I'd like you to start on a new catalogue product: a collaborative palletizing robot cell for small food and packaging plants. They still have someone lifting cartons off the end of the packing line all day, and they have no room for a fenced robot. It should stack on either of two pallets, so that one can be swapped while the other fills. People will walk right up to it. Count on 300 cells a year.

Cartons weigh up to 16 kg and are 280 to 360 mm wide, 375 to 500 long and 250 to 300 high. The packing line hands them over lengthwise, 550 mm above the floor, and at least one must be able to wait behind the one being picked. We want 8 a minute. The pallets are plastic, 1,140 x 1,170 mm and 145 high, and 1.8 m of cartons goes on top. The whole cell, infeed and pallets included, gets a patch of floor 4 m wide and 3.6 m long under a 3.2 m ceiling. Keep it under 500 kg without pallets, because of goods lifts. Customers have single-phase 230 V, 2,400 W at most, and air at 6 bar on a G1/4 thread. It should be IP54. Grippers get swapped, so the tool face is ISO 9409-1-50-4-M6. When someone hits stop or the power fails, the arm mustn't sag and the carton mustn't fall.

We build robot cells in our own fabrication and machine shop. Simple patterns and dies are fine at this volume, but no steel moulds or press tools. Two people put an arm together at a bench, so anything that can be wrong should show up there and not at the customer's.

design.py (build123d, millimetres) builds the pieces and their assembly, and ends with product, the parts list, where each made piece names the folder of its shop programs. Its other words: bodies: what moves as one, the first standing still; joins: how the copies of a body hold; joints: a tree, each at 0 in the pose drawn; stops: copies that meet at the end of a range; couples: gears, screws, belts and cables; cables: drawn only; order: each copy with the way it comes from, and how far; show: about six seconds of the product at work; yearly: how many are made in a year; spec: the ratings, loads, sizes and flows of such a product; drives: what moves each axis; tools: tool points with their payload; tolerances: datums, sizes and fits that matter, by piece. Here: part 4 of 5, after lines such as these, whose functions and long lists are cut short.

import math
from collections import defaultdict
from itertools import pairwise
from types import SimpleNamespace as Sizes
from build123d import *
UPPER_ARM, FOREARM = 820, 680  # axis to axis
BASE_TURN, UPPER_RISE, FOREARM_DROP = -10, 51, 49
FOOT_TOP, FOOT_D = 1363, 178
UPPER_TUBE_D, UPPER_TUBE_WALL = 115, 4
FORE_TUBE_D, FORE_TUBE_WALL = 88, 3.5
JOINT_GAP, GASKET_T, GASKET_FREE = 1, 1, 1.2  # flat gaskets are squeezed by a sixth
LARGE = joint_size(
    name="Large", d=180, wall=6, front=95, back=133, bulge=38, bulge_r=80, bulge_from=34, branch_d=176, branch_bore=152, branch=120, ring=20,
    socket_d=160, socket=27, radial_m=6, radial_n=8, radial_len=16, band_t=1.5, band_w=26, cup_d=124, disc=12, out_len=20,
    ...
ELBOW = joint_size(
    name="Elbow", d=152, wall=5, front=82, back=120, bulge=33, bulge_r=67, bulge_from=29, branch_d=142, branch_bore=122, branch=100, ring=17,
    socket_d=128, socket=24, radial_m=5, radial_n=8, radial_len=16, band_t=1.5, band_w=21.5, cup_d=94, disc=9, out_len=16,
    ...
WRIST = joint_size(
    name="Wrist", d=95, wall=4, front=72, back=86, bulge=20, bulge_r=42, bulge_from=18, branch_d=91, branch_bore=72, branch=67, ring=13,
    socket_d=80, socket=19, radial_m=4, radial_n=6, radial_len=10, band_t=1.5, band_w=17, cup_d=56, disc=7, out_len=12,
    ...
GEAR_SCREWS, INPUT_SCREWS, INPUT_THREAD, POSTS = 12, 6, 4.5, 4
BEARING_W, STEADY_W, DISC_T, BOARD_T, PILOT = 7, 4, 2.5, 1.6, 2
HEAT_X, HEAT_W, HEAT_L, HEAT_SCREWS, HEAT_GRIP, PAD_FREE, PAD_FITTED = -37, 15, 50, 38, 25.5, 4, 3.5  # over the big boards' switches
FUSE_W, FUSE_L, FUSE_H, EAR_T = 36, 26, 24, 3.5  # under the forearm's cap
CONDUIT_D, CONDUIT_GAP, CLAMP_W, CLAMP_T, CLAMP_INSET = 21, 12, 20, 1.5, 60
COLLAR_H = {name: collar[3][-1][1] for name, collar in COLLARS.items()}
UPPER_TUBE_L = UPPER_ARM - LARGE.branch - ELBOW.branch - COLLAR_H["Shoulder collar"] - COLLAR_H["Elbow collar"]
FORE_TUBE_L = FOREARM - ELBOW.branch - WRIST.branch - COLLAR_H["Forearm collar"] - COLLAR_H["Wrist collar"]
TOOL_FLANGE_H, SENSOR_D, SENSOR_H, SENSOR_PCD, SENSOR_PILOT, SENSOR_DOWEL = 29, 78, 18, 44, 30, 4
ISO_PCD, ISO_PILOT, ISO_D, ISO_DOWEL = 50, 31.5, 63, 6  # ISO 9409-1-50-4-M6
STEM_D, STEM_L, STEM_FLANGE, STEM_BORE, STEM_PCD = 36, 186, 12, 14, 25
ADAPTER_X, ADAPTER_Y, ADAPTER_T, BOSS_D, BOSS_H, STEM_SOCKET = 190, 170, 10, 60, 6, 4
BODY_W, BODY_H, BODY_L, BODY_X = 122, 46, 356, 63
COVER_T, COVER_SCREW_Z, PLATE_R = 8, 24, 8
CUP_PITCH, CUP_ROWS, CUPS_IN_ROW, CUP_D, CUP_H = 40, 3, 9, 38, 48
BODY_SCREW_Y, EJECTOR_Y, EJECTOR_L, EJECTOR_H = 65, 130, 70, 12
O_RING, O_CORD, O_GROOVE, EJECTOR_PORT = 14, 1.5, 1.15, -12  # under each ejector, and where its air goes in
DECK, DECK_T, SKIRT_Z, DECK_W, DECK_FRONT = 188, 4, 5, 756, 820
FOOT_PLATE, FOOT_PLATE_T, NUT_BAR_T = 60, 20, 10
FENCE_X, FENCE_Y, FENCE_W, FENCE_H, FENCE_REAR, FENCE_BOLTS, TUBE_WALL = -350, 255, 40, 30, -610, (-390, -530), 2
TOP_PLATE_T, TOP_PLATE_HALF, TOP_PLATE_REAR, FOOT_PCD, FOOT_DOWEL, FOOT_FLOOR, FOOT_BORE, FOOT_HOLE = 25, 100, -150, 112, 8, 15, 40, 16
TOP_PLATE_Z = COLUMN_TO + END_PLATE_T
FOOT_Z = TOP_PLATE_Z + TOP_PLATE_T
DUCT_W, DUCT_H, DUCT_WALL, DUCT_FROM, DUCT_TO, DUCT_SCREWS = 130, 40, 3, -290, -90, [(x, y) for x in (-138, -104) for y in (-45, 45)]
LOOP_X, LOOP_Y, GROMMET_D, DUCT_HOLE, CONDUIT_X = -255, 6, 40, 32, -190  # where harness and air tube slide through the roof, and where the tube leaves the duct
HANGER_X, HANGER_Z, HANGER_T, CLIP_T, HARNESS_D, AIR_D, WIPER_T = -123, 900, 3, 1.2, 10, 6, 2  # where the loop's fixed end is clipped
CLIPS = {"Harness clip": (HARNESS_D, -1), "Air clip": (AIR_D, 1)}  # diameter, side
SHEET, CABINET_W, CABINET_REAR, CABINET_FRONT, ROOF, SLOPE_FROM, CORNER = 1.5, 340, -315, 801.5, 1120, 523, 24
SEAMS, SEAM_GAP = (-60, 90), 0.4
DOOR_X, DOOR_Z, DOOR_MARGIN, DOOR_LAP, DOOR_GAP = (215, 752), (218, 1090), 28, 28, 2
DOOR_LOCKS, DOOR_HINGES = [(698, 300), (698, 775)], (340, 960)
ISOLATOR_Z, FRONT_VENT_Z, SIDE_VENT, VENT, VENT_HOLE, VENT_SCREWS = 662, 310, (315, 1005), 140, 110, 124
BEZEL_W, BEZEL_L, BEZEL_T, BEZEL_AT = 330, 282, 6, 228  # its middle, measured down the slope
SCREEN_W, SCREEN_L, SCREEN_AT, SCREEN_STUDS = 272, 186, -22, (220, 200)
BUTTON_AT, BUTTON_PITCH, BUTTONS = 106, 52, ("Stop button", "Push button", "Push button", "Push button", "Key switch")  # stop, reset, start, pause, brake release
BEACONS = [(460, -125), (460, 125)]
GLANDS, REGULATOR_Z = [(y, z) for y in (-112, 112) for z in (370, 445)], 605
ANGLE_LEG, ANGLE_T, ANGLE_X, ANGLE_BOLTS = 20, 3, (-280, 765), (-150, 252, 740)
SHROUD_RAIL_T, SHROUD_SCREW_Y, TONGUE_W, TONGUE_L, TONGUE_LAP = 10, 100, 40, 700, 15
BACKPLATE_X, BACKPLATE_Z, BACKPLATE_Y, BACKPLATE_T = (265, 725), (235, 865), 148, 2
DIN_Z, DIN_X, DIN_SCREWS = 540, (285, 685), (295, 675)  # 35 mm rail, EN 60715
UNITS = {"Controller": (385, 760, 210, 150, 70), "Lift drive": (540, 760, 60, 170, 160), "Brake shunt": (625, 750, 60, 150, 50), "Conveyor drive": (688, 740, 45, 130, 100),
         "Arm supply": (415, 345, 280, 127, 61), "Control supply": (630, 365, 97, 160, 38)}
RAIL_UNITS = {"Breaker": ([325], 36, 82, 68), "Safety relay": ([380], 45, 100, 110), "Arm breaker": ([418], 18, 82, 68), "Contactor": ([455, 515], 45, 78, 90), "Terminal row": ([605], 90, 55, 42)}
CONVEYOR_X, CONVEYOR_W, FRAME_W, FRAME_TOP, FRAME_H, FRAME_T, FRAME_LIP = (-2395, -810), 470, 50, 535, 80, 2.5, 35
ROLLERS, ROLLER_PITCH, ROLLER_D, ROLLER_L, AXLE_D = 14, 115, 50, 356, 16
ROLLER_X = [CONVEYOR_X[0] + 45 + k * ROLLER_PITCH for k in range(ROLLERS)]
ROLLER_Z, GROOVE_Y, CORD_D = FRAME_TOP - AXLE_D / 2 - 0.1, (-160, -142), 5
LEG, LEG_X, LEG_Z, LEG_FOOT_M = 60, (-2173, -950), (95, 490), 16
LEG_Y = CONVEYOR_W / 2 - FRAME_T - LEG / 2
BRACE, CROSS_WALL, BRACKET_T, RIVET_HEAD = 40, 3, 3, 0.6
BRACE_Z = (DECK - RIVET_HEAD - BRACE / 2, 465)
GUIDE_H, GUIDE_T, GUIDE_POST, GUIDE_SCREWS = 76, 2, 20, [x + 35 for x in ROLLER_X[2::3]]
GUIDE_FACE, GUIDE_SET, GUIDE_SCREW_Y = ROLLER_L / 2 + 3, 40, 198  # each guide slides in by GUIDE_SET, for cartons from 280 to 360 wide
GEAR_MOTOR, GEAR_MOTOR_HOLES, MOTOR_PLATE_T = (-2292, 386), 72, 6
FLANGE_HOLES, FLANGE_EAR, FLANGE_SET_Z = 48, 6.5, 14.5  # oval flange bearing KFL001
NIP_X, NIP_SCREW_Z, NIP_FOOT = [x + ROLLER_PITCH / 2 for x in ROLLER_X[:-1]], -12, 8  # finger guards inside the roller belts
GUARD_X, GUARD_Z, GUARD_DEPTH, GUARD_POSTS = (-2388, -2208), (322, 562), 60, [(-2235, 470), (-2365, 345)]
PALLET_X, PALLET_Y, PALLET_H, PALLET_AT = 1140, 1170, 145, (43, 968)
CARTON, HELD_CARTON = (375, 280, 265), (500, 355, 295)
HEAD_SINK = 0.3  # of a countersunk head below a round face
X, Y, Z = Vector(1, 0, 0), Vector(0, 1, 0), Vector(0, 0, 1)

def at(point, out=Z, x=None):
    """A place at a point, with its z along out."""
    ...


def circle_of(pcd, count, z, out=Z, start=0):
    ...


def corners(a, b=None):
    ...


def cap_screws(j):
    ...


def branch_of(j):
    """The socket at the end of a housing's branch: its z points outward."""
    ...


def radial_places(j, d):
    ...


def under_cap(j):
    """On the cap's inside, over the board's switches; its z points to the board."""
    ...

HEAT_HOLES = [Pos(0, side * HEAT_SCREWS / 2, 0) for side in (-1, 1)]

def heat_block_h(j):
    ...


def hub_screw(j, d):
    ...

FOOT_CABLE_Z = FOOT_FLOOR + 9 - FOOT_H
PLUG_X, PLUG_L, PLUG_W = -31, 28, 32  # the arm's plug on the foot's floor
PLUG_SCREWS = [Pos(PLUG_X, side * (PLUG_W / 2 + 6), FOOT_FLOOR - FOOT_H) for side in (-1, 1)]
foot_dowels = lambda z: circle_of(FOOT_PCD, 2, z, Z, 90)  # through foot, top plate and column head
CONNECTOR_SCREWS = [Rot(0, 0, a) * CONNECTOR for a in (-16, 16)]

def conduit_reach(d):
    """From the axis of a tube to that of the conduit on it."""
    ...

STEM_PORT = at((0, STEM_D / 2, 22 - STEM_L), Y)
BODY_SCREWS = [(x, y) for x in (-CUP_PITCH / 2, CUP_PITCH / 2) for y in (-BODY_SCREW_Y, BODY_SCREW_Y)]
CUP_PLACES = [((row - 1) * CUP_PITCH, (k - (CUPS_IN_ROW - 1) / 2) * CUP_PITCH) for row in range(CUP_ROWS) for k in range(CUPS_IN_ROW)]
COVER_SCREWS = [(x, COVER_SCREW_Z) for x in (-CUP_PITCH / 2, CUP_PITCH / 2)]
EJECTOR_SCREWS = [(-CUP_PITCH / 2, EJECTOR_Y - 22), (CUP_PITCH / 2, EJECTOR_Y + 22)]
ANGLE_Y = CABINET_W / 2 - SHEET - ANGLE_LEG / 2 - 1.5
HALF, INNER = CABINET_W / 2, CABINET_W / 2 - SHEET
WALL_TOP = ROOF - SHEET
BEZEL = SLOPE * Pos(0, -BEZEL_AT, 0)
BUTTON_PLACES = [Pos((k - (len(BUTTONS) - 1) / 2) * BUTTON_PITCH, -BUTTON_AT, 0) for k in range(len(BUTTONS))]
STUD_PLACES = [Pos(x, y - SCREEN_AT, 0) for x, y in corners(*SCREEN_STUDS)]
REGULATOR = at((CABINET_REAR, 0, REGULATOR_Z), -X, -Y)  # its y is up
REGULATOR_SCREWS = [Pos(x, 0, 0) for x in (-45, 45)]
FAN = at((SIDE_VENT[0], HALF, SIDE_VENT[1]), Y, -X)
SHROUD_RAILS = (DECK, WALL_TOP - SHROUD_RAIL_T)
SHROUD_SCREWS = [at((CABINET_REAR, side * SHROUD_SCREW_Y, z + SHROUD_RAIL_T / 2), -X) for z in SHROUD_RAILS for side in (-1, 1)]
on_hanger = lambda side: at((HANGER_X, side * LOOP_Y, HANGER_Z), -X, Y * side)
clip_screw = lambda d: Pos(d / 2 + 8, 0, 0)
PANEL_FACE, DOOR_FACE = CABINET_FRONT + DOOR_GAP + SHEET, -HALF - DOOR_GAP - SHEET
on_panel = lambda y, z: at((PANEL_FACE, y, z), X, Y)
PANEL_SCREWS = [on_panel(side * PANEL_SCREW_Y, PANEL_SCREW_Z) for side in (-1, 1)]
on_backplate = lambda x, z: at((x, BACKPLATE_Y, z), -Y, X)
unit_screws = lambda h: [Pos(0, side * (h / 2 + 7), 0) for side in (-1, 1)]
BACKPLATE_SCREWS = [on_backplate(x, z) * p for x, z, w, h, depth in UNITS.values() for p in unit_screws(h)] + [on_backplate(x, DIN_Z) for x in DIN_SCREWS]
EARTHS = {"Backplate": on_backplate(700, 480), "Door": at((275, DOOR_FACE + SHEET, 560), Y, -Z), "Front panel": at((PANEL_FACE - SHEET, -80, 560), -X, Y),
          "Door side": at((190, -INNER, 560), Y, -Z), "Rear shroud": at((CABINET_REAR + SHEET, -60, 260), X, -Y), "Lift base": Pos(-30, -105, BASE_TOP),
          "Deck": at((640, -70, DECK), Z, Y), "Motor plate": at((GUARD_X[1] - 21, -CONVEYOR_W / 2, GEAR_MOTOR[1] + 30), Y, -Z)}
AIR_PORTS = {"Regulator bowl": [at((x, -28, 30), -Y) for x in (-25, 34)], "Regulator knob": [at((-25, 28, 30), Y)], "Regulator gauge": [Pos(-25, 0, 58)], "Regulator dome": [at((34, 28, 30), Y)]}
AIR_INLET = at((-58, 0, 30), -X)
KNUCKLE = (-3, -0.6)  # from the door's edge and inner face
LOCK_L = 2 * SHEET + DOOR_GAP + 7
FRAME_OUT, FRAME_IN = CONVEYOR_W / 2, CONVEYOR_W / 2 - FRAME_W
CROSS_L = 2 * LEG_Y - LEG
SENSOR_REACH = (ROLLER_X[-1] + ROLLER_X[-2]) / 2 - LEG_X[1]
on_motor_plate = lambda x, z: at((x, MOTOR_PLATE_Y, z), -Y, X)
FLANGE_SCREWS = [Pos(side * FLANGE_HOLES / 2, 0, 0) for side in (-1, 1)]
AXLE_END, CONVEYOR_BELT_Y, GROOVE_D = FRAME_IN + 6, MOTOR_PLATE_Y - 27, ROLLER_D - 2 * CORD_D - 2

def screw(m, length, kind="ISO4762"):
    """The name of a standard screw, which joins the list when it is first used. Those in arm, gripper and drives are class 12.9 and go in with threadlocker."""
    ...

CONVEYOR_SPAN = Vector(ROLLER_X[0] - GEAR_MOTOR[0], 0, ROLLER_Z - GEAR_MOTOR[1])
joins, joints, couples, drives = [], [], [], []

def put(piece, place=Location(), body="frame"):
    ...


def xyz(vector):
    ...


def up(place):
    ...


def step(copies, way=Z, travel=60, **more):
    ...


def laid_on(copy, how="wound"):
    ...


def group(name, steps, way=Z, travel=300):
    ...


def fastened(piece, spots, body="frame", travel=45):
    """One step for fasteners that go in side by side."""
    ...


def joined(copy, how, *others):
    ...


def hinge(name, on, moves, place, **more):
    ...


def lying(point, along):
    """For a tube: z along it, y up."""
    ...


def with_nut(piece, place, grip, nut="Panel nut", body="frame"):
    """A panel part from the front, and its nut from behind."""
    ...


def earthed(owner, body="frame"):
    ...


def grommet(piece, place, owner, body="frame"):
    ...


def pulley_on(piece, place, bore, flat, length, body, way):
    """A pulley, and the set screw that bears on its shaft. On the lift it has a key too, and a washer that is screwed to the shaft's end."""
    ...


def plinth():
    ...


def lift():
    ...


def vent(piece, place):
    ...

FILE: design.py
def rear_shroud():
    """Its tongues slide in behind the lift covers, and four screws hold it."""
    shroud = put("Rear shroud")
    tongues = [joined(put("Shroud tongue", at((SEAMS[0] + TONGUE_LAP - TONGUE_W / 2, side * INNER, (DECK + WALL_TOP) / 2), -Y * side, X)), "weld", shroud) for side in (-1, 1)]
    steps = [{"put": [shroud]}, step(tongues, X), *earthed("Rear shroud")]
    for y, z in GLANDS:
        steps += with_nut("Cable gland", at((CABINET_REAR, y, z), -X), SHEET, "Gland nut")[1]
    air_unit = [put("Air regulator", REGULATOR), *(put(piece, REGULATOR * p) for piece, ports in AIR_PORTS.items() for p in ports)]
    steps += [step(air_unit, -X), fastened("Air fitting", [REGULATOR * AIR_INLET]), fastened(screw(5, 10), [REGULATOR * p * at((0, 0, -SHEET), -Z) for p in REGULATOR_SCREWS])]
    return [*group("rear shroud", steps, -X, 280), fastened(screw(5, 10, "ISO7380"), SHROUD_SCREWS)]


def cabinet():
    eaves = [put("Roof angle", Pos(0, side * INNER, WALL_TOP) * Rot(0, 180, 90 + 90 * side)) for side in (-1, 1)]
    angles = [put(piece, Pos(0, side * INNER, DECK) * Rot(0, 0, 90 + 90 * side)) for piece, side in (("Door side angle", -1), ("Fan side angle", 1))]
    covers = [put("Lift cover", at((sum(SEAMS) / 2, side * INNER, (DECK + WALL_TOP) / 2), Y * side, X)) for side in (-1, 1)]
    sides = [put("Door side"), put("Fan side")]
    for angle, cover, side in zip(angles + eaves, 2 * covers, 2 * sides):
        joined(angle, "weld", cover, side)
    rails = [joined(put("Shroud rail", Pos(0, 0, z)), "weld", *bars) for z, bars in zip(SHROUD_RAILS, (angles, eaves))]
    frame, roof = joined(put("Front frame"), "weld", *sides), joined(put("Roof"), "weld", rails[1], *eaves, *covers, *sides)
    plate = joined(put("Backplate"), "weld", sides[1])
    backplate = [{"put": [plate]}, step([joined(put("Clinch nut M4", p * at((0, 0, -BACKPLATE_T), -Z)), "press", plate) for p in BACKPLATE_SCREWS], Y, 30), *earthed("Backplate")]
    leaves = [Pos(DOOR_X[0], DOOR_FACE + SHEET, z) for z in DOOR_HINGES]
    steps = [{"put": [rails[0]]}, step(angles, X), step([covers[1], sides[1]], Y), *group("backplate", backplate, -Y, 400), step([covers[0], sides[0]], -Y), step(frame, X),
             step(eaves), step(rails[1], -X), step(roof), step(joined(put("Cable hanger"), "weld", roof), -Z), step(joined(put("Column wiper", Pos(0, 0, WALL_TOP)), "glue", roof), -Z),
             step([joined(put("Hinge pin leaf", p), "weld", sides[0]) for p in leaves], -Y), *earthed("Door side"),
             step(joined(put("Door gasket"), "glue", sides[0]), -Y), step(joined(put("Panel gasket"), "glue", frame), X)]

    inward = -up(BEZEL)
    steps += [step([joined(put("Clinch nut M6", p * at((0, 0, -2 * SHEET - DOOR_GAP), -Z)), "press", frame) for p in PANEL_SCREWS], -X, 30),
              step([joined(put("Screen stud", BEZEL * p * Rot(180, 0, 0)), "press", roof) for p in STUD_PLACES], -inward, 30),
              step(put("Touchscreen", BEZEL * Pos(0, -SCREEN_AT, 0)), inward, 60),
              fastened("Nut M4", [BEZEL * p * at((0, 0, -SHEET - 2), -Z) for p in STUD_PLACES], travel=50),
              step(joined(put("Screen bezel", BEZEL), "glue", roof), -inward)]
    for piece, place in zip(BUTTONS, BUTTON_PLACES):
        steps += with_nut(piece, BEZEL * place * Pos(0, 0, BEZEL_T), BEZEL_T + SHEET)[1]
    steps.append(grommet("Roof grommet", Pos(LOOP_X, 0, ROOF), roof))
    for name, (d, side) in CLIPS.items():
        place = on_hanger(side)
        steps += [step(put(name, place), -X), fastened(screw(4, 12), [place * clip_screw(d) * Pos(0, 0, 2 * CLIP_T)]), fastened("Lock nut M4", [place * clip_screw(d) * at((0, 0, -HANGER_T), -Z)])]
    for x, y in BEACONS:
        foot, fitting = with_nut("Beacon foot", Pos(x, y, ROOF), SHEET)
        fitting[0]["put"].append(put("Beacon dome", Pos(x, y, ROOF + 26)))
        steps += fitting
    steps += vent("Filter fan", FAN)

    for name, (x, z, w, h, depth) in UNITS.items():
        steps += [step(put(name, on_backplate(x, z)), -Y, 400), fastened(screw(4, 8), [on_backplate(x, z) * p * Pos(0, 0, 2) for p in unit_screws(h)])]
    rail = put("DIN rail", on_backplate(0, DIN_Z))
    steps += [step(rail, -Y, 400), fastened(screw(4, 8), [on_backplate(x, DIN_Z) * Pos(0, 0, 1) for x in DIN_SCREWS])]
    steps += [step(joined(put(name, on_backplate(x, DIN_Z)), "snap", rail), -Y, 400) for name, (xs, *_) in RAIL_UNITS.items() for x in xs]
    order = [*group("cabinet", steps, Z, 1080), fastened(screw(6, 12), [Pos(x, side * ANGLE_Y, DECK + ANGLE_T) for x in ANGLE_BOLTS for side in (-1, 1)]), *rear_shroud()]

    door, locks = put("Door", body="door"), {name: at((x, DOOR_FACE, z), -Y, X) for name, (x, z) in zip(("lower lock", "upper lock"), DOOR_LOCKS)}
    steps, tongues = [{"put": [door]}, step([joined(put("Hinge socket leaf", p, "door"), "weld", door) for p in leaves], Y), step(joined(put("Door lug", body="door"), "weld", door), Y), *earthed("Door", "door")], []
    hinge("door", "frame", "door", leaves[0] * at((*KNUCKLE, 0), -Z), range=[0, 175], after={"near pallet": 900, **{name: 90 for name in locks}}, lifts_off=True, holds_by="hand")
    for name, place in locks.items():
        tongue = put("Lock tongue", place, name)
        steps += [step([put("Lock barrel", place, "door"), put("Lock spindle", place, name)], -Y, 30), step(put("Panel nut", place * at((0, 0, -SHEET), -Z), "door"), Y, 30)]
        through_front = [[0, 120, 0], [0, 0, ISOLATOR_Z - place.position.Z], [200, 0, 0]]
        tongues += [{"put": [copy], "path": through_front} for copy in (tongue, put(screw(4, 8), place * at((0, 0, -LOCK_L - 3.1), -Z), name))]
        hinge(name, "door", name, place, range=[0, 90], holds_by=[tongue, sides[0]])
    ajar = {"at": xyz((leaves[0] * Pos(*KNUCKLE)).position), "axis": [0, 0, -1], "angle": 20}
    order += [{"group": "door", "steps": steps}, {"put": ["@door"], "turn": ajar, "path": [[0, 0, 15], [0, -80, 0]]}, *tongues]

    panel, isolator = put("Front panel"), on_panel(0, ISOLATOR_Z)
    steps = [{"put": [panel]}, step(joined(put("Panel hook"), "weld", panel), -X), *earthed("Front panel"), *vent("Inlet vent", on_panel(0, FRONT_VENT_Z)),
             step([put("Isolator plate", isolator), put("Isolator knob", isolator * Pos(0, 0, 10))], X), step(put("Isolator switch", isolator * Pos(0, 0, -SHEET)), -X)]
    return order + [{"group": "front panel", "steps": steps}, {"put": ["@front panel"], "path": [[0, 0, 10], [100, 0, 0]]},
                    fastened("Panel washer", PANEL_SCREWS), fastened(screw(6, 12, "ISO7380"), [p * Pos(0, 0, 1) for p in PANEL_SCREWS])]


def heading(degrees):
    return -X.rotate(Axis.Z, degrees)


OUT = heading(BASE_TURN)  # along the arm
SIDE = Z.cross(OUT)  # toward the upper arm's side
UPPER = OUT * math.cos(math.radians(UPPER_RISE)) + Z * math.sin(math.radians(UPPER_RISE))
FORE = OUT * math.cos(math.radians(FOREARM_DROP)) - Z * math.sin(math.radians(FOREARM_DROP))
J1 = at((0, 0, FOOT_TOP), Z, SIDE)
J2 = at((J1 * branch_of(LARGE)).position, SIDE, UPPER)
J3 = at(J2.position + UPPER * UPPER_ARM + SIDE * (LARGE.front - ELBOW.front), SIDE, -UPPER)
TWIN = at(J3.position, -SIDE, FORE)
J4 = at(J3.position + FORE * FOREARM + SIDE * (WRIST.front - ELBOW.front), -SIDE, -FORE)
J5 = at(J4.position + SIDE * WRIST.branch + OUT * WRIST.front, -OUT, -SIDE)
J6 = at(J5.position + OUT * WRIST.branch - Z * WRIST.front, Z, -OUT)
TOOL = Pos(J6.position)
FLANGE = TOOL * Pos(0, 0, -TOOL_FLANGE_H - SENSOR_H)
ADAPTER = FLANGE * Pos(0, 0, STEM_SOCKET - STEM_L - ADAPTER_T - BOSS_H) * Rot(0, 0, -90)  # the gripper's long side lies along the carton's
GRIP = ADAPTER * Pos(0, 0, -BODY_H - CUP_H)
# The conduit runs along the outer side of each tube, and down the stem
UPPER_CLAMPS = [J2 * branch_of(LARGE) * Pos(0, 0, COLLAR_H["Shoulder collar"] + z) for z in (CLAMP_INSET, UPPER_TUBE_L - CLAMP_INSET)]
FORE_CLAMPS = [TWIN * branch_of(ELBOW) * Pos(0, 0, COLLAR_H["Forearm collar"] + z) * Rot(0, 0, 180) for z in (CLAMP_INSET, FORE_TUBE_L - CLAMP_INSET)]
STEM_CLAMP = FLANGE * Pos(0, 0, -STEM_L / 2) * Rot(0, 180, 0)
DUCT_MIDDLE = FOOT_Z + DUCT_H / 2
CONDUIT_GLAND = at((CONDUIT_X, DUCT_W / 2, DUCT_MIDDLE), Y, X)


def cap(name, j, place, body, fuse=False):
    """A big joint's cap brings its heat block down onto the board; the forearm's has the wrists' fuse on the same two holes."""
    top, inside, inward = j.rim + GASKET_T + j.cap_t - j.cap_m - 1, place * under_cap(j), -up(place)
    length = {LARGE.name: 20, ELBOW.name: 16, WRIST.name: 12}[j.name]
    lid = put(f"{j.name} cap", place * Pos(0, 0, j.rim + GASKET_T), body)
    if j is WRIST:
        fitting = [step(lid, -inward, 40)]
    elif fuse:
        fitting = group(f"{name} cap", [{"put": [lid]}, step(put("Wrist fuse", inside, body), inward), fastened(screw(3, 8), [inside * p * Pos(0, 0, EAR_T) for p in HEAT_HOLES], body)], -inward, 60)
    else:
        bar = put(f"{j.name} heat block", inside, body)
        fitting = group(f"{name} cap", [{"put": [lid]}, step(bar, inward), fastened(screw(3, 30), [inside * p * Pos(0, 0, HEAT_GRIP) for p in HEAT_HOLES], body, 60),
                                        step(joined(put("Gap pad", inside * Pos(0, 0, heat_block_h(j)), body), "glue", bar), inward)], -inward, 60)
    return [step(put(f"{j.name} cap gasket", place * Pos(0, 0, j.rim), body), -inward, 30), *fitting, fastened(screw(j.cap_m, length), [place * Pos(p.X, p.Y, top) for p in cap_screws(j)], body)]


def locked_in(j, mouth, owner, body, band=None):
    """The ring of radial screws in a socket, and the band over them."""
    screws = [fastened(screw(j.radial_m, j.radial_len, "ISO10642"), [mouth * p], body, 25) for p in radial_places(j, j.neck_d - 2 * HEAD_SINK)]
    return [*screws, laid_on(joined(put(band or f"{j.name} band", mouth, body), "press", owner), "opened")]


def drive_module(name, j, place, body, mouth, output_body, on_output, speed, limits, sense=1):
    """A joint, built aside: its housing on one body, its output flange, turned like the socket's mouth, on the other.
    The gear's two bolted faces get friction paste, with which they hold three times its peak torque."""
    axis, rotor, n, r = up(place), f"{name} rotor", j.name, j.rear
    own = lambda piece, z=0, on=body: put(piece, place * Pos(0, 0, z), on)
    gear, output, wave = own(f"{n} gear housing"), put(f"{n} gear output", mouth, output_body), own(f"{n} wave generator", on=rotor)
    shaft, case = own(f"{n} rotor shaft", on=rotor), own(f"{n} motor case")
    stator, magnets = joined(own(f"{n} stator"), "glue", case), joined(own(f"{n} rotor", j.stack0 - 1, rotor), "glue", shaft)
    hub = own(f"{r} encoder hub", j.shaft_end, rotor)
    steady = [joined(own(f"{r} tube bearing outer ring", j.steady, rotor), "press", hub), own(f"{r} tube bearing inner ring", j.steady, output_body)]
    cartridge = [
        {"put": [gear, output, wave]}, step(shaft, axis, 30),
        fastened(screw(j.input_m, j.input_screw), [place * p for p in circle_of(j.input_pcd, INPUT_SCREWS, j.input + j.input_grip)], rotor, 110), step(magnets, axis, 110),
        *group(f"{name} stator", [{"put": [case]}, step(stator, -axis, 110)], axis, 160),
        step([own(f"{r} bearing outer ring", j.wall0), joined(own(f"{r} bearing inner ring", j.wall0, rotor), "press", shaft)], axis, 60),
        step(own(f"{r} wave spring", j.wall0 + BEARING_W), axis, 60), step([own(f"{j.brake} brake", j.wall1), own(f"{j.brake} brake hub", j.wall1, rotor)], axis, 60),
        *group(f"{name} encoder hub", [{"put": [hub]}, step(steady, axis, 20), step(joined(own(f"{r} motor encoder ring", j.disc_top - DISC_T, rotor), "glue", hub), axis, 20)], axis, 30),
        fastened(screw(3, 8, "ISO4026"), [place * Pos(0, 0, j.shaft_end) * hub_screw(j, j.flats + 16)], rotor, 70),
        fastened(f"{r} standoff", [place * p for p in circle_of(j.post_pcd, POSTS, j.wall1 + j.brake_flange, Z, 45)], body)]
    housing, flange = own(f"{n} housing"), put("Forearm housing", TWIN, output_body) if j is ELBOW else put(f"{n} output flange", mouth, output_body)
    tube = joined(put(f"{n} cable tube", mouth, output_body), "glue", flange)
    steps = [
        {"put": [housing]}, *group(f"{name} cartridge", cartridge, -axis, j.board + 20),
        fastened(screw(j.gear_m, j.gear_len), [place * p for p in circle_of(j.gear_pcd, GEAR_SCREWS, j.gear_seat - j.gear_flange, -Z, 15)], body, 60),
        *group(f"{name} output", [{"put": [flange]}, step(tube, axis, 30)], -axis, j.board + 30),
        fastened(screw(j.out_m, j.out_len), [mouth * p for p in circle_of(j.out_pcd, j.out_n, j.output - j.disc, -Z)], output_body, 200),
        step(joined(put(f"{r} output encoder ring", mouth * Pos(0, 0, j.steady + STEADY_W), output_body), "press", tube), axis, 80), step(own(f"{r} drive board", j.board), axis, 80),
        fastened(screw(j.post_m, 2 * j.post_m), [place * p for p in circle_of(j.post_pcd, POSTS, j.board + BOARD_T, Z, 45)], body, 80), *cap(name, j, place, body)]
    on, moves = (output_body, body) if on_output else (body, output_body)
    hinge(name, on, moves, at(place.position, axis * sense), range=limits)
    hinge(rotor, body, rotor, at(place.position, axis * sense))
    couples.append({"follows": rotor, "drive": name, "ratio": j.ratio if on_output else -j.ratio, "between": [wave, gear if on_output else output], "unit": True})
    drives.append({"joint": name, "by": [stator, magnets], "rated": j.rated, "peak": j.peak, "speed": speed, "brake": True})
    return housing, steps

def limb(name, first, tube, last, clamp, spots, start, end, body):
    """A tube bonded between two collars, in a jig. The conduit's clamps are slipped over it first."""
    near, far = put(first, start, body), put(last, end, body)
    middle = joined(put(tube, start * Pos(0, 0, COLLAR_H[first]), body), "glue", near, far)
    clamps = [step(joined(put(clamp, spot, body), "clamp", middle), up(start), (end.position - spot.position).length) for spot in spots]
    return group(name, [{"put": [near]}, step(middle, up(start), 80), *clamps, step(far, up(start), 80)], up(start), 60)


def either_way(limit, angle):
    """A joint's own range. Within it, the controller keeps the arm and its carton off the cabinet, the plinth, the conveyor and the arm itself."""
    return [-limit - angle, limit - angle]


def foot():
    """Two dowels set the foot on the column, and the arm's plug waits on its floor."""
    top, mouth = Pos(0, 0, TOP_PLATE_Z), Pos(0, 0, FOOT_TOP)
    duct, plate = put("Cable duct", lying((DUCT_FROM, 0, DUCT_MIDDLE), X), "column"), put("Top plate", top, "column")
    end = joined(put("Duct end", lying((DUCT_FROM - DUCT_WALL, 0, DUCT_MIDDLE), X), "column"), "weld", duct)
    order = group("top plate", [
        {"put": [duct]}, step(end, -X), grommet("Duct grommet", at((LOOP_X, 0, FOOT_Z), -Z), duct, "column"), step(put("Conduit gland", CONDUIT_GLAND, "column"), Y, 20),
        {"put": [put("Gland nut", CONDUIT_GLAND * at((0, 0, -DUCT_WALL), -Z, X), "column")], "path": [[0, -15, 0], [130, 0, 0]]}, step(plate, -Z),
        fastened(screw(5, 25), [top * at((x, y, 10), -Z) for x, y in DUCT_SCREWS], "column"),
        {"put": [put("Lock nut M5", Pos(x, y, FOOT_Z + DUCT_WALL), "column") for x, y in DUCT_SCREWS], "path": [[0, 0, 10], [70, 0, 0]]},
        step([joined(put("Foot dowel", top * p, "column"), "press", plate) for p in foot_dowels(-TOP_PLATE_T / 2)])], Z, 50)
    cup = put("Arm foot", mouth, "column")
    seal = joined(put("Foot seal", mouth * at((2 - FOOT_D / 2, 0, FOOT_CABLE_Z), -X, Y), "column"), "press", cup)
    steps = [{"put": [cup]}, step(seal, -X, 30), step(put("Foot plug", Pos(PLUG_X, 0, FOOT_Z + FOOT_FLOOR), "column"), Z, 80), fastened(screw(4, 12), [mouth * p * Pos(0, 0, EAR_T) for p in PLUG_SCREWS], "column", 90)]
    return order + [*group("foot", steps, Z, 80), fastened(screw(10, 55), [Pos(0, 0, FOOT_Z + FOOT_FLOOR) * p for p in circle_of(FOOT_PCD, 8, 0, Z, 22.5)], "column", 150),
                    step(put("Foot connector", mouth, "column"), -Y), *(fastened(screw(4, 12), [mouth * p * Pos(0, 0, 5)], "column") for p in CONNECTOR_SCREWS)]


def arm():
    """It is built and calibrated on the bench, plugged in, and lowered into the foot as one unit."""
    base, steps = drive_module("base", LARGE, J1, "shoulder", Pos(0, 0, FOOT_TOP), "column", True, 120, either_way(360, BASE_TURN))
    order = [{"group": "base joint", "steps": steps}, {"put": ["@base joint"]}]
    mouth = J1 * branch_of(LARGE)
    shoulder, steps = drive_module("shoulder", LARGE, J2, "upper arm", mouth, "shoulder", True, 120, [-20 - UPPER_RISE, 360 - UPPER_RISE], -1)  # the first layer's far corner takes the upper arm 17 degrees below level
    order += [*group("shoulder joint", steps, SIDE, 60), *locked_in(LARGE, mouth, base, "shoulder")]

    start, end, mouth = J2 * branch_of(LARGE), J3 * branch_of(ELBOW), TWIN * Rot(180, 0, 0)
    order += [*limb("upper tube", "Shoulder collar", "Upper arm tube", "Elbow collar", "Upper arm clamp", UPPER_CLAMPS, start, end, "upper arm"), *locked_in(LARGE, start, shoulder, "upper arm")]
    elbow, steps = drive_module("elbow", ELBOW, J3, "upper arm", mouth, "forearm", False, 150, either_way(160, -UPPER_RISE - FOREARM_DROP), -1)
    order += [*group("elbow joint", steps, UPPER, 60), *locked_in(ELBOW, end, elbow, "upper arm"), *cap("forearm", ELBOW, TWIN, "forearm", fuse=True)]

    start, end = TWIN * branch_of(ELBOW), J4 * branch_of(WRIST)
    order += [*limb("fore tube", "Forearm collar", "Forearm tube", "Wrist collar", "Forearm clamp", FORE_CLAMPS, start, end, "forearm"), *locked_in(ELBOW, start, "Forearm housing-1", "forearm")]
    links = ("forearm", "inner wrist", "outer wrist", "tool")
    for k, (place, mouth) in enumerate(((J4, J5 * branch_of(WRIST)), (J5, J6 * branch_of(WRIST)), (J6, TOOL))):
        housing, steps = drive_module(f"wrist {k + 1}", WRIST, place, links[k], mouth, links[k + 1], False, 180, either_way(360, 0))
        socket_here = place * branch_of(WRIST)
        order += [*group(f"wrist joint {k + 1}", steps, -up(socket_here), 40), *locked_in(WRIST, socket_here, housing, links[k])]
    face = TOOL * Pos(0, 0, -TOOL_FLANGE_H)
    flange, sensor = put("Tool flange", TOOL, "tool"), put("Force sensor", face, "tool")
    order += [*group("tool flange", [{"put": [sensor]}, step([joined(put("Sensor dowel", face * p, "tool"), "press", sensor) for p in circle_of(SENSOR_PCD, 1, -5, Z, 45)]), step(flange),
                                     fastened(screw(5, 12), [TOOL * p for p in circle_of(SENSOR_PCD, 4, -WRIST.socket - 5.5)], "tool")], -Z, 40), *locked_in(WRIST, TOOL, flange, "tool")]
    return [*group("arm", order, Z, 60), *locked_in(LARGE, Pos(0, 0, FOOT_TOP), "Arm foot-1", "column", "Foot band")]


def gripper():
    stem = put("Stem", FLANGE, "tool")
    order = [step(joined(put("Dowel", FLANGE * Pos(ISO_PCD / 2, 0, -10), "tool"), "press", "Force sensor-1"), -Z, 20), step(stem, -Z, 30),
             fastened(screw(6, 20), [FLANGE * p for p in circle_of(ISO_PCD, 4, -STEM_FLANGE, -Z, 45)], "tool"), step(joined(put("Stem clamp", STEM_CLAMP, "tool"), "clamp", stem), -Z, STEM_L),
             step(put("Adapter plate", ADAPTER, "tool"), -Z, 30), fastened(screw(5, 16), [ADAPTER * p for p in circle_of(STEM_PCD, 4, 5.5, -Z, 45)], "tool")]
    for side in (-1, 1):
        place = ADAPTER * Pos(side * BODY_X, 0, -BODY_H)
        steps = [{"put": [put("Vacuum body", place, "tool")]}]
        for way in (-Y, Y):
            end = place * lying(way * BODY_L / 2, way)
            steps += [step(put("End gasket", end, "tool"), up(end), 20), step(put("End cover", end * Pos(0, 0, GASKET_T), "tool"), up(end), 20),
                      fastened(screw(5, 12), [end * Pos(x, y, GASKET_T + COVER_T - 5) for x, y in COVER_SCREWS], "tool")]
        steps += [step([put("Bellows cup", place * Pos(x, y, 0), "tool") for x, y in CUP_PLACES], -Z, 20),
                  step(put("Ejector O-ring", place * Pos(0, EJECTOR_Y, BODY_H + O_GROOVE / 2), "tool"), Z, 20), step(put("Ejector", place * Pos(0, EJECTOR_Y, BODY_H), "tool"), Z, 20),
                  fastened(screw(4, 16), [place * Pos(x, y, BODY_H + EJECTOR_H - 4) for x, y in EJECTOR_SCREWS], "tool")]
        order += [*group(f"vacuum body {side + 2}", steps, -Z, 40), fastened(screw(5, 12), [place * Pos(x, y, BODY_H + ADAPTER_T - 5.5) for x, y in BODY_SCREWS], "tool")]
    return order


# ---------------------------------------------------------------- conveyor
def conveyor():
    legs = {(x, side): put("Conveyor leg", Pos(x, side * LEG_Y, LEG_Z[0])) for x in LEG_X for side in (-1, 1)}
    steps, frames = [], {}
    for side, piece in ((-1, "Drive side frame"), (1, "Idle side frame")):
        pair = [legs[x, side] for x in LEG_X]
        frames[side] = frame = joined(put(piece), "weld", *pair)
        ends = [joined(put("Frame end", lying((x, side * (FRAME_OUT - FRAME_W / 2), FRAME_TOP - FRAME_H / 2), way)), "weld", frame) for x, way in zip(CONVEYOR_X, (-X, X))]
        brace = joined(put("Long brace", lying((LEG_X[0] + LEG / 2, side * LEG_Y, BRACE_Z[0]), X)), "weld", *pair)
        plates = [joined(put("Leg plate", Pos(x, side * LEG_Y, LEG_Z[0])), "weld", legs[x, side]) for x in LEG_X]
        steps += group(f"conveyor side {side + 2}", [{"put": [frame]}, step(ends[0], -X), step(ends[1], X), step(pair, -Z), step(brace, -Z, 120), step(plates, -Z)], Y * side, 80)
        if side < 0:
            steps[-1] = {"put": steps[-1]["put"]}
            crosses = {(x, z): put("Cross brace", lying((x, -CROSS_L / 2, z), Y)) for x in LEG_X for z in BRACE_Z}
            steps.append(step(list(crosses.values()), Y))
    for (x, z), cross in crosses.items():
        joined(cross, "weld", legs[x, -1], legs[x, 1])
    bracket = Pos(LEG_X[1], 0, BRACE_Z[1] + BRACE / 2 + RIVET_HEAD)
    steps += [step(joined(put("Motor plate"), "weld", frames[-1]), -Y), *earthed("Motor plate"), step([joined(put("Rivet nut", Pos(LEG_X[1], 0, z + BRACE / 2)), "crimp", crosses[LEG_X[1], z]) for z in BRACE_Z]),
              step(put("Sensor bracket", bracket), Z, 100), fastened(screw(6, 16), [bracket * Pos(0, 0, BRACKET_T)], travel=100),
              fastened("Photo sensor", [bracket * Pos(SENSOR_REACH, 0, 30)], travel=100), fastened("Sensor nut", [bracket * Pos(SENSOR_REACH, 0, BRACKET_T)], travel=100)]
    for k, (x, side) in enumerate(legs):
        foot = Pos(x, side * LEG_Y, 0)
        steps += group(f"conveyor foot {k + 1}", [{"put": [put("Conveyor foot", foot)]}, step(put("Foot nut", foot * at((0, 0, LEG_Z[0] - FOOT_PLATE_T), -Z)))], -Z, 80)

    motor = at((GEAR_MOTOR[0], -FRAME_OUT, GEAR_MOTOR[1]), Y, X)
    case, shaft = put("Gear motor", motor), put("Gear motor shaft", motor, "conveyor")
    steps += [step([case, shaft], Y, 45), fastened(screw(6, 16), [motor * at((x, y, -MOTOR_PLATE_T), -Z) for x, y in corners(GEAR_MOTOR_HOLES)])]
    hinge("conveyor", "frame", "conveyor", motor)
    # When the sensor sees a carton, the inverter ramps down in 0.33 s and the brake closes: light or heavy, the carton stands 52 further on, under the cups
    drives.append({"joint": "conveyor", "by": [case, shaft], "rated": 4, "peak": 6, "speed": 720, "brake": True})
    axes = [at((x, 0, ROLLER_Z), Y, X) for x in ROLLER_X]
    rollers = [put("Roller" if k else "Drive roller", place, f"roller {k + 1}") for k, place in enumerate(axes)]
    nips, bearing = [Pos(x, -FRAME_IN, ROLLER_Z) for x in NIP_X], on_motor_plate(ROLLER_X[0], ROLLER_Z)
    steps += [step([put("Finger guard", p) for p in nips], Y), fastened(screw(4, 16), [p * at((0, NIP_FOOT, NIP_SCREW_Z), Y) for p in nips], travel=70),
              {"put": [put("Lock nut M4", p * at((0, -FRAME_T, NIP_SCREW_Z), -Y)) for p in nips], "path": [[0, -15, 0], [42, 0, 0], [0, 0, -72]]}]
    steps += [step([roller, put("Roller axle" if k else "Drive roller stub", place)]) for k, (roller, place) in enumerate(zip(rollers, axes))]
    steps += [step([put("Flange bearing", bearing), put("Flange bearing ring", bearing, "roller 1")], -Y), fastened(screw(5, 12), [bearing * p * Pos(0, 0, FLANGE_EAR) for p in FLANGE_SCREWS]),
              fastened(screw(3, 3, "ISO4026"), [bearing * at((0, 9, FLANGE_SET_Z), Y)], "roller 1")]
    driver, first = pulley_on("Conveyor pulley", motor * Pos(0, 0, CONVEYOR_BELT_Y + FRAME_OUT), 12, 0.5, 10, "conveyor", -Y)
    driven, second = pulley_on("Conveyor pulley", axes[0] * Pos(0, 0, CONVEYOR_BELT_Y), 12, 0.5, 10, "roller 1", -Y)
    belt = put("Conveyor belt", at((GEAR_MOTOR[0], CONVEYOR_BELT_Y, GEAR_MOTOR[1]), Y, CONVEYOR_SPAN))
    steps += [*first, *second, laid_on(belt)]
    couples.append({"follows": "roller 1", "drive": "conveyor", "between": [driven, driver], "belt": belt})
    for k, place in enumerate(axes):
        hinge(f"roller {k + 1}", "frame", f"roller {k + 1}", place)
        if k:
            belt = put("Roller belt", axes[k - 1] * Pos(0, 0, GROOVE_Y[k % 2]))
            steps.append(laid_on(belt))
            couples.append({"follows": f"roller {k + 1}", "drive": f"roller {k}", "between": [rollers[k], rollers[k - 1]], "belt": belt})
    posts = [on_motor_plate(x, z) for x, z in GUARD_POSTS]
    feet, ledge = [Pos(x, side * GUIDE_SCREW_Y, FRAME_TOP) for side in (-1, 1) for x in GUIDE_SCREWS], GUIDE_POST + GUIDE_T
    steps += [fastened("Guide post", feet), fastened("Lock nut M5", [p * at((0, 0, -FRAME_T), -Z) for p in feet], travel=85), step([put("Carton guide"), put("Drive side guide")]),
              fastened("Washer M5", [p * Pos(0, 0, ledge) for p in feet]), fastened(screw(5, 12, "ISO7380"), [p * Pos(0, 0, ledge + 1) for p in feet]),
              fastened("Guard standoff", posts), step(put("Belt guard", on_motor_plate(sum(GUARD_X) / 2, sum(GUARD_Z) / 2) * Pos(0, 0, GUARD_DEPTH + SHEET)), -Y, 80),
              fastened(screw(4, 8, "ISO7380"), [p * Pos(0, 0, GUARD_DEPTH + SHEET) for p in posts])]

    level = DECK + FENCE_H / 2
    rail = put("Fence rail", lying((FENCE_REAR + FENCE_W / 2, -FENCE_Y - FENCE_W / 2, level), Y))
    sides = [joined(put("Fence side", lying((FENCE_X, side * FENCE_Y, level), -X)), "weld", rail) for side in (-1, 1)]
    tie = joined(put("Tie bar", lying((FENCE_REAR, 0, level), -X)), "weld", rail)
    return [*group("fence", [{"put": [rail]}, step(sides, X), step(tie, -X)], Z, 50),
            fastened(screw(6, 12), [Pos(x, side * FENCE_Y, DECK + TUBE_WALL) for x in FENCE_BOLTS for side in (-1, 1)]),
            *group("conveyor", steps, -X, 300), fastened(screw(6, 16), [Pos(LEG_X[1], 0, DECK + TUBE_WALL)])]


# ---------------------------------------------------------------- pallets and cartons
def load():
    order, (length, width, height) = [], CARTON
    for side, body in ((-1, "near pallet"), (1, "far pallet")):
        place = Pos(PALLET_AT[0], side * PALLET_AT[1], 0)
        order.append(step(put("Pallet", place, body), Y * side, 1300))
        joints.insert(0, {"name": body, "type": "slide", "on": "frame", "moves": body, "at": xyz(place.position), "axis": [0, side, 0], "range": [0, 900], "loose": True})
    corner = Pos(PALLET_AT[0] - PALLET_X / 2, -PALLET_AT[1] - PALLET_Y / 2, PALLET_H)
    lower = {(i, k): joined(put("Carton", corner * Pos((i + 0.5) * (length + 3), (k + 0.5) * (width + 2), 0), "near pallet"), "rests", "Pallet-1") for i in range(3) for k in range(4)}
    order.append(step(list(lower.values())))
    upper = []
    for i in range(4):
        for k in range(0 if i < 2 else 1, 3):  # the second layer lies crosswise, and its front corner is still free
            x, y = (i + 0.5) * (width + 3.5), (k + 0.5) * (length + 1)
            under = [copy for (a, b), copy in lower.items() if abs((a + 0.5) * (length + 3) - x) < (length + width) / 2 - 20 and abs((b + 0.5) * (width + 2) - y) < (length + width) / 2 - 20]
            upper.append(joined(put("Carton", corner * Pos(x, y, height) * Rot(0, 0, 90), "near pallet"), "rests", *under))
    return order + [step(upper), step(put("Held carton", GRIP * Pos(0, 0, -HELD_CARTON[2]) * Rot(0, 0, 90), "tool"), -Z, 50)]


order = plinth() + lift() + cabinet() + foot() + arm() + gripper() + conveyor() + load()


# ---------------------------------------------------------------- the show
def reaching(x, y, z, raised, turn=0, tilt=0):
    """Joint values that bring the cups to x, y, z with the tool upright."""
    offset = (J6.position - J1.position).dot(SIDE)
    radius = math.sqrt(x * x + y * y - offset * offset)
    base = math.degrees(math.atan2(-y, -x) - math.atan2(offset, radius)) - BASE_TURN
    out, high = radius - WRIST.front - WRIST.branch, z + J4.position.Z - GRIP.position.Z - J2.position.Z - raised
    span = math.hypot(out, high)
    upper = math.degrees(math.atan2(high, out) + math.acos((UPPER_ARM**2 + span**2 - FOREARM**2) / (2 * UPPER_ARM * span)))
    fore = math.degrees(math.atan2(high, out) - math.acos((FOREARM**2 + span**2 - UPPER_ARM**2) / (2 * FOREARM * span)))
    values = {"lift": raised, "base": base, "shoulder": upper - UPPER_RISE, "elbow": fore + FOREARM_DROP - upper + UPPER_RISE, "wrist 1": -fore - FOREARM_DROP, "wrist 2": tilt, "wrist 3": turn - base}
    return {name: round(value, 1) for name, value in values.items()}


PICK = (GRIP.position.X, 0, ROLLER_Z + ROLLER_D / 2 + HELD_CARTON[2] + 2)
DROP = (PALLET_AT[0] + 285, -PALLET_AT[1] - PALLET_Y / 2 + 185, PALLET_H + CARTON[2] + HELD_CARTON[2] + 2)
above = lambda spot, by: (spot[0], spot[1], spot[2] + by)
show = [
    {"move": {**reaching(*PICK, 0), "conveyor": 720}, "seconds": 0.9},
    {"move": reaching(*above(PICK, 420), 150), "seconds": 0.9},
    {"move": reaching(-800, -900, 1500, 300, 60, 10), "seconds": 0.9},
    {"move": reaching(*above(DROP, 400), 300, 180), "seconds": 0.9},
    {"move": reaching(*DROP, 200, 180), "seconds": 0.8},
    {"move": reaching(*above(DROP, 450), 200, 180), "seconds": 0.7},
    {"move": {name: 0 for name in reaching(*PICK, 0)}, "seconds": 1.4},
]


# ================================================================ cables and air
# Rails
#   230 V, 10.5 A: rear gland, isolator, breaker with residual current trip, terminal row; from there the two supplies, the lift drive and, by a fuse, the conveyor drive.
#   Earth: from the terminal row to a stud each on backplate, side wall, front panel, shroud, lift base and deck, by a strap to the door, in their cables to both mains motors,
#     and by a strap from the gear motor to the conveyor's frame. The studs are masked for coating.
#   48 V, 42 A: arm supply, arm breaker, two contactors in series, brake shunt, foot plug, then 6 mm2 from drive board to drive board; after the 20 A fuse in the forearm, 2.5 mm2.
#     The controller plans the moves within the supply's 2,000 W: a joint draws its peak current at low speed, where that is a small current from the rail.
#   24 V, 10 A: control supply, fuse terminals; controller, screen, safety relay, beacons, fan, sensors, the joints' logic, and through the safety relay their brakes, 3.4 A.
#   The harness starts on the brake shunt's terminals, where 24 V, the controller's CAN pair and the safety relay's torque line and brake line join it.
# Loads
#   Each joint's motor, thermistor and brake: its own drive board, by leads inside the housing. Both encoder discs: read heads on that board's underside.
#   Lift servo, with its brake and encoder, and screw brake: lift drive. Conveyor motor and its brake: conveyor drive, through a rear gland.
#   Limit switches, pallet sensors, carton sensor, start and pause buttons, beacons: the controller's inputs and outputs.
#   Force sensor and both ejectors, with their valves and vacuum switches: 24 V and CAN from the last wrist board's free bus plug, through the stem. The last ejector terminates the bus.
#   Service socket on the arm's foot: 24 V and CAN, from the foot plug.
# Stop, of category 1
#   Stop button: two channels to the safety relay, which the controller can trip too. The relay tells the controller at once, and this ramps all drives down.
#   After 0.5 s, whatever the software does, the relay opens both contactors, the torque line that enables the joints' gate drivers, the brake line that feeds their brakes,
#     and the safe torque off inputs of lift drive and conveyor drive, which drop their brakes. The vacuum stays on.
#   The reset button closes the relay again, through the contactors' mirror contacts.
#   Key switch: while it is held, it feeds the brake line alone, and the joint that is chosen on the screen can be moved by hand without drive power.
# Air, 6 bar: rear regulator, a 6 mm tube beside the harness up into the duct, then in a conduit outside the arm to both ejectors. Their valves are open without power,
#   and their non-return valves keep the vacuum if the air fails. The conduit's loops are sized for palletizing: half a turn each way at base and tool.
cables = []


def spots_of(runs):
    """Each run is a body and the points on it."""
    return [(body, Vector(point)) for body, *points in runs for point in points]


def lay(d, finish, way):
    cables.append({"d": d, "finish": finish, "through": [[body, [round(v, 1) for v in point], [round(v, 3) for v in ahead]] for body, point, ahead in way]})


def cable(d, finish, *runs):
    """It hangs in a curve through its points."""
    spots = spots_of(runs)
    ways = [((b - a).normalized() + (c - b).normalized()).normalized() for (_, a), (_, b), (_, c) in zip(spots, spots[1:], spots[2:])]
    ways = [(spots[1][1] - spots[0][1]).normalized(), *ways, (spots[-1][1] - spots[-2][1]).normalized()]
    lay(d, finish, [(*spot, way) for spot, way in zip(spots, ways)])


def spread(d, count):
    """From the middle of a bundle to each of its wires."""
    return (d + 0.1) / 2 / math.sin(math.pi / count) if count > 1 else 0


def bend_r(d, count):
    """Of a bundle's middle, so that its innermost wire bends at three diameters."""
    return 3 * d + spread(d, count)


def bundle(d, finishes, *runs):
    """Wires side by side, which run straight from corner to corner and round each at the least radius."""
    spots, r = spots_of(runs), bend_r(d, len(finishes))
    way = [(*spots[0], (spots[1][1] - spots[0][1]).normalized())]
    for (_, a), (body, b), (_, c) in zip(spots, spots[1:], spots[2:]):
        u, v = (b - a).normalized(), (c - b).normalized()
        half = math.radians(u.get_angle(v)) / 2
        bend = [(b - u * r * math.tan(half), u), (b + (v - u).normalized() * (r / math.cos(half) - r), (u + v).normalized()), (b + v * r * math.tan(half), v)] if half > 0.05 else [(b, u)]
        way += [(body, *spot) for spot in bend]
    way.append((*spots[-1], (spots[-1][1] - spots[-2][1]).normalized()))
    aside, wires = Plane((0, 0, 0), z_dir=way[0][2]).x_dir, defaultdict(list)
    for body, point, ahead in way:
        aside = (aside - ahead * aside.dot(ahead)).normalized()
        for k in range(len(finishes)):
            wires[k].append((body, point + aside.rotate(Axis((0, 0, 0), ahead), 360 * k / len(finishes)) * spread(d, len(finishes)), ahead))
    for k, finish in enumerate(finishes):
        lay(d, finish, wires[k])


def on(body, place, *points):
    return (body, *((place * Pos(*point)).position for point in points))


def backward(*runs):
    return [(body, *reversed(points)) for body, *points in reversed(runs)]


POWER, SIGNAL, EARTH, AIR = "black rubber", "grey rubber", "#b8c400 rubber", "#2f7fe0 rubber"
HARNESS = ("red rubber", POWER, SIGNAL)  # 48 V, ground, and a lead with 24 V, brake line, torque line and CAN
MOTOR_LEADS = ("orange rubber", "orange rubber", "orange rubber", SIGNAL)  # three phases and the thermistor's pair
MODULES = [(LARGE, J1, "shoulder", "column"), (LARGE, J2, "upper arm", "shoulder"), (ELBOW, J3, "upper arm", "forearm"),
           (WRIST, J4, "forearm", "inner wrist"), (WRIST, J5, "inner wrist", "outer wrist"), (WRIST, J6, "outer wrist", "tool")]
SHAFT_PLUG, BRANCH_PLUG, MOTOR_PLUG, BRAKE_PLUG = (-0.02, -0.36), (0.02, 0.36), (-0.4, 0), (0.32, 0)  # in diameters of the board


def over_board(j, plug, x, y, r):
    """Up out of a mated plug, and across under the cap to x, y."""
    face = j.board + BOARD_T
    return [(*(v * j.board_d for v in plug), z) for z in (face + 6, face + j.plug_h + r)] + [(x, y, face + j.plug_h + r)]


def shaft_side(j, place, body, output_body):
    """From its plug down the cable tube, and out through the output flange."""
    return [on(body, place, *over_board(j, SHAFT_PLUG, 0, 0, bend_r(j.harness, 3))), on(output_body, place, (0, 0, j.output))]


def branch_side(j, place, body, output_body):
    """From its plug past the board's flat, and down beside the motor to the branch's axis."""
    near, far = j.board_flat + 6.5, j.sleeve / 2 + spread(j.harness, 3) + j.harness / 2 + 0.4
    return [on(body, place, *over_board(j, BRANCH_PLUG, near, 0, bend_r(j.harness, 3)), (near, 0, j.wall1 + 18), (far, 0, j.wall1 + 4), (far, 0, j.front))]


def lift_loop(d, side):
    """From its clip on the hanger, round the hanging loop and up into the duct."""
    x, y, level = HANGER_X - CLIP_T - d / 2, side * LOOP_Y, FOOT_TOP + FOOT_CABLE_Z
    return [("frame", (x - 8, side * 45, HANGER_Z + 85), (x, y, HANGER_Z + 35), (x, y, HANGER_Z + 8), (x, y, HANGER_Z - 30), (x, y, 520), ((LOOP_X + x) / 2, y, 450), (LOOP_X, y, 520)),
            ("column", (LOOP_X, y, FOOT_Z - 60), (LOOP_X, y, level - 36), (LOOP_X, y, level - 30), (LOOP_X + 8.8, y, level - 8.8), (LOOP_X + 30, y, level))]


def through_clamps(body, places, d):
    """Straight along a tube, from end to end."""
    first, last = (place * Pos(0, conduit_reach(d), 0) for place in places)
    return body, (first * Pos(0, 8, -CLAMP_INSET)).position, first.position, last.position, (last * Pos(0, 8, CLAMP_INSET)).position


def terminal(name, k=0, copy=0):
    """A point on a unit's terminals, and one in front of it."""
    if name in UNITS:
        x, z, w, h, depth = UNITS[name]
        x, z, depth = x + k * 9, z - h / 2 + 13, depth + 8
    else:
        xs, w, h, depth = RAIL_UNITS[name]
        x, z, depth = xs[copy] + (abs(k) - 1) * 9 - w / 2 + 9, DIN_Z + math.copysign(h / 2 - 4, k), depth - 16
    return [(x, BACKPLATE_Y - depth, z), (x, BACKPLATE_Y - depth - 30, z)]


def wire(d, finish, start, *way, end):
    cable(d, finish, ("frame", *start, *way, *reversed(end)))


def pair(place, depth, way, unit, k):
    """A red and a blue lead, side by side."""
    for shift, finish in ((-1.2, "red rubber"), (1.2, "blue rubber")):
        wire(2, finish, behind(place, depth, shift), Vector(way) + Y * shift, end=[Vector(p) + X * shift for p in terminal(unit, k)])


def behind(place, depth, x=0):
    return [(place * Pos(x, 0, -depth)).position, (place * Pos(x, 0, -depth - 30)).position]


def from_lug(owner, body="frame"):
    return on(body, EARTHS[owner], (20, 0, 3), (45, 0, 14))


def beside_mast(z, side=1):
    return [(x, side * y, z) for x, y in ((-40, 150), (40, 153), (110, 153), (160, 150), (215, 120))]


def gland(k, outside=()):
    y, z = GLANDS[k]
    return [*outside, *((CABINET_REAR + x, y, z) for x in (-55, -40, 12, 25))]


M1, M2, M3, M4, M5, M6 = MODULES
in_foot = lambda *points: on("column", Pos(0, 0, FOOT_TOP + FOOT_CABLE_Z), *points)

cable(HARNESS_D, POWER, ("frame", *terminal("Brake shunt", -2), (560, -90, 660), (255, -150, 690), (100, -152, 750), (-90, -135, 920)), *lift_loop(*CLIPS["Harness clip"]),
      in_foot((-130, 0, 0), (-FOOT_D / 2, 0, 0), (PLUG_X - PLUG_L / 2 + 2, 0, 0)))
bundle(3, [SIGNAL], in_foot((0, -FOOT_D / 2 - 7, 3), (0, -11, 3), (PLUG_X + PLUG_L / 2 - 2, -11, 3)))
bundle(LARGE.harness, HARNESS, *shaft_side(*M1), in_foot((0, 0, 0), (PLUG_X + PLUG_L / 2 - 2, 0, 0)))
bundle(LARGE.harness, HARNESS, *branch_side(*M1), *backward(*shaft_side(*M2)))
bundle(LARGE.harness, HARNESS, *branch_side(*M2), *backward(*branch_side(*M3)))
to_fuse = lambda x, y: on("forearm", TWIN * under_cap(ELBOW), (x, y, FUSE_H + 35), (x, y, FUSE_H - 2))
bundle(ELBOW.harness, HARNESS, *shaft_side(*M3), on("forearm", TWIN, (0, 0, 60)), to_fuse(-9, 6))
bundle(WRIST.harness, HARNESS, *backward(to_fuse(9, -6)), on("forearm", TWIN, (25, 0, ELBOW.front)), *backward(*branch_side(*M4)))
bundle(WRIST.harness, HARNESS, *shaft_side(*M4), *backward(*branch_side(*M5)))
bundle(WRIST.harness, HARNESS, *shaft_side(*M5), *backward(*branch_side(*M6)))
for j, place, body, _ in MODULES:
    r = bend_r(j.lead, len(MOTOR_LEADS))
    out = MOTOR_PLUG[0] * j.board_d - 2 * r - 1
    bundle(j.lead, MOTOR_LEADS, on(body, place, *over_board(j, MOTOR_PLUG, out, 0, r), (out, 0, j.board - 6), (-j.lead_r, 0, j.wall1 + 8), (-j.lead_r, 0, j.stack1 + j.winding - 1)))
    out = j.board_flat + 3
    bundle(2, ["red rubber"], on(body, place, *over_board(j, BRAKE_PLUG, out, -12, bend_r(2, 1)), (out, -12, j.brake_end - 6), (j.brake_d / 2 - 3, -6, j.brake_end - 6)))

bundle(3, [POWER], *shaft_side(*M6), on("tool", FLANGE, (0, 0, SENSOR_H + 6), (-STEM_BORE / 2, 0, SENSOR_H - 6)))
on_ejector = lambda side, x, y, z: (side * BODY_X + x, EJECTOR_Y + y, z)
bundle(3, [POWER], on("tool", FLANGE, (STEM_BORE / 2, 0, SENSOR_H - 6), (0, 0, -2), (0, 0, STEM_PORT.position.Z), (0, 35, STEM_PORT.position.Z)),
       on("tool", ADAPTER, on_ejector(-1, 12, -25, 34), on_ejector(-1, 12, -25, EJECTOR_H - 1)))
bundle(3, [POWER], on("tool", ADAPTER, *(on_ejector(side, -side * 18, 8, z) for side, z in ((-1, EJECTOR_H - 1), (-1, 24), (1, 24), (1, EJECTOR_H - 1)))))

cable(AIR_D, AIR, ("frame", *behind(REGULATOR, 0)[:1], (-285, 0, REGULATOR_Z), (-215, 70, 700), (-160, 95, 920)), *lift_loop(*CLIPS["Air clip"]),
      on("column", CONDUIT_GLAND, (-9.4, 0, -49), (0, 0, -26), (0, 0, -10), (0, 0, 10)))
BACK, OVER = UPPER.cross(SIDE), FORE.cross(SIDE)  # the outer sides of upper arm and forearm
cable(CONDUIT_D, POWER, on("column", CONDUIT_GLAND, (0, 0, 7), (1, 0, 55), (50, -30, 150)), on("shoulder", J1, (-135, 135, 190), (50, 195, 200)),
      ("upper arm", J2.position + SIDE * LARGE.front + BACK * 150 + UPPER * 20), through_clamps("upper arm", UPPER_CLAMPS, UPPER_TUBE_D),
      ("upper arm", J3.position + SIDE * 60 + BACK * 150 + UPPER * 15), ("forearm", J3.position - SIDE * 60 + OVER * 145 - FORE * 10),
      through_clamps("forearm", FORE_CLAMPS, FORE_TUBE_D), ("forearm", J4.position - SIDE * 130 + OVER * 150),
      ("inner wrist", J4.position - SIDE * 145 + OUT * 240 - Z * 5), on("tool", STEM_CLAMP, (0, 60, -80), *((0, conduit_reach(STEM_D) + y, z) for y, z in ((3, -50), (0, 0), (0, CLAMP_W)))))
bundle(AIR_D, [AIR], on("tool", STEM_CLAMP, (0, conduit_reach(STEM_D), 0)), on("tool", ADAPTER, (-conduit_reach(STEM_D), 0, 48), *(on_ejector(-1, 0, EJECTOR_PORT, z) for z in (48, EJECTOR_H / 2))))
bundle(AIR_D, [AIR], on("tool", ADAPTER, *(on_ejector(side, -side * 16, EJECTOR_PORT, EJECTOR_H / 2) for side in (-1, 1))))

ISOLATOR = on_panel(0, ISOLATOR_Z)
wire(9, POWER, gland(0, [(-440, GLANDS[0][0], 240), (-410, GLANDS[0][0], 340)]), (-220, -135, 360), *beside_mast(330, -1), (600, -100, 520), end=behind(ISOLATOR, 59.5, -12))
wire(7, POWER, behind(ISOLATOR, 59.5, 12), (520, -40, 630), end=terminal("Breaker", 1))
wire(7, POWER, terminal("Breaker", -1), (450, -10, 470), end=terminal("Terminal row", -1))
for k, (owner, way) in enumerate({"Backplate": [], "Front panel": [(740, 20, 520)], "Door side": [(260, -120, 470), (520, -30, 460)], "Lift base": [(35, -120, 262), (60, -146, 279), (100, -152, 280), (150, -152, 280), (215, -130, 280), (560, -10, 440)],
                                  "Deck": [(620, 10, 300)], "Rear shroud": [(-200, -135, 275), *beside_mast(280, -1), (570, -25, 420)]}.items()):
    cable(4, EARTH, from_lug(owner), ("frame", *way, *reversed(terminal("Terminal row", -9 + k / 2))))
cable(4, EARTH, from_lug("Door", "door"), ("frame", (235, -135, 470)), *backward(from_lug("Door side")))
cable(4, EARTH, from_lug("Motor plate"), ("frame", (GEAR_MOTOR[0] + 75, -150, GEAR_MOTOR[1] - 30), (GEAR_MOTOR[0] + 70, -75, GEAR_MOTOR[1] - 20), (GEAR_MOTOR[0] + 46, -60, GEAR_MOTOR[1] - 20)))
wire(7, POWER, terminal("Terminal row", -2), (500, 30, 400), end=terminal("Arm supply", 10))
wire(5, POWER, terminal("Terminal row", -3), (600, 55, 400), end=terminal("Control supply", -2))
wire(5, "red rubber", terminal("Control supply", 2), (640, 55, 400), end=terminal("Terminal row", -6))
wire(6, POWER, terminal("Terminal row", 1), (560, -55, 620), end=terminal("Lift drive", 2))
wire(6, POWER, terminal("Terminal row", 9), (670, 5, 620), end=terminal("Conveyor drive", 1))
wire(6, "red rubber", terminal("Arm supply", -2), (410, 30, 400), end=terminal("Arm breaker", -1))
wire(6, "red rubber", terminal("Arm breaker", 1), (440, 20, 600), end=terminal("Contactor", 2))
wire(6, "red rubber", terminal("Contactor", -2), (480, 20, 480), end=terminal("Contactor", -2, 1))
wire(6, "red rubber", terminal("Contactor", 2, 1), (590, 10, 640), end=terminal("Brake shunt", 1))
wire(4, "red rubber", terminal("Terminal row", 3), (520, -10, 640), end=terminal("Controller", 9))
wire(4, "red rubber", terminal("Terminal row", 4), (500, -25, 605), end=terminal("Safety relay", 4))
wire(3, "yellow rubber", terminal("Safety relay", -3), (415, 5, 485), end=terminal("Contactor", -1))
wire(3, "yellow rubber", terminal("Safety relay", -4), (450, 0, 480), end=terminal("Contactor", -1, 1))
wire(3, "yellow rubber", terminal("Safety relay", 2), (450, -55, 640), end=terminal("Lift drive", -1))
wire(3, "yellow rubber", terminal("Safety relay", 2.5), (540, -70, 625), end=terminal("Conveyor drive", -1))
wire(4, "yellow rubber", terminal("Safety relay", 3.5), (520, -60, 650), end=terminal("Brake shunt", 0))  # torque line and brake line
wire(3, "yellow rubber", terminal("Safety relay", 1.5), (385, -5, 645), end=terminal("Controller", 1))
wire(2, "yellow rubber", terminal("Safety relay", -1), (420, -15, 470), end=terminal("Contactor", -4))  # the feedback loop
wire(2, "yellow rubber", terminal("Contactor", 4), (500, 25, 590), end=terminal("Contactor", 4, 1))
wire(2, "yellow rubber", terminal("Contactor", -4, 1), (450, -20, 460), end=terminal("Safety relay", -2))
wire(4, SIGNAL, terminal("Controller", 7), (480, -50, 690), end=terminal("Lift drive", -2))
wire(4, SIGNAL, terminal("Controller", 8), (520, -70, 675), end=terminal("Brake shunt", -1))
wire(4, "red rubber", terminal("Terminal row", 8), (640, 55, 630), end=terminal("Brake shunt", 2))
wire(3, SIGNAL, terminal("Controller", 6), (560, -80, 640), end=terminal("Conveyor drive", -0.5))
wire(6, SIGNAL, gland(1, [(-450, GLANDS[1][0] - 25, 250), (-420, GLANDS[1][0] - 8, 410)]), (-220, -135, 447), *beside_mast(450, -1), (245, -60, 530), end=terminal("Controller", 10))
cable(10, AIR, on("frame", REGULATOR, (-67, 0, 30), (-86, 0, 30), (-100, 0, 30), (-150, -60, 45), (-165, -340, 110)))
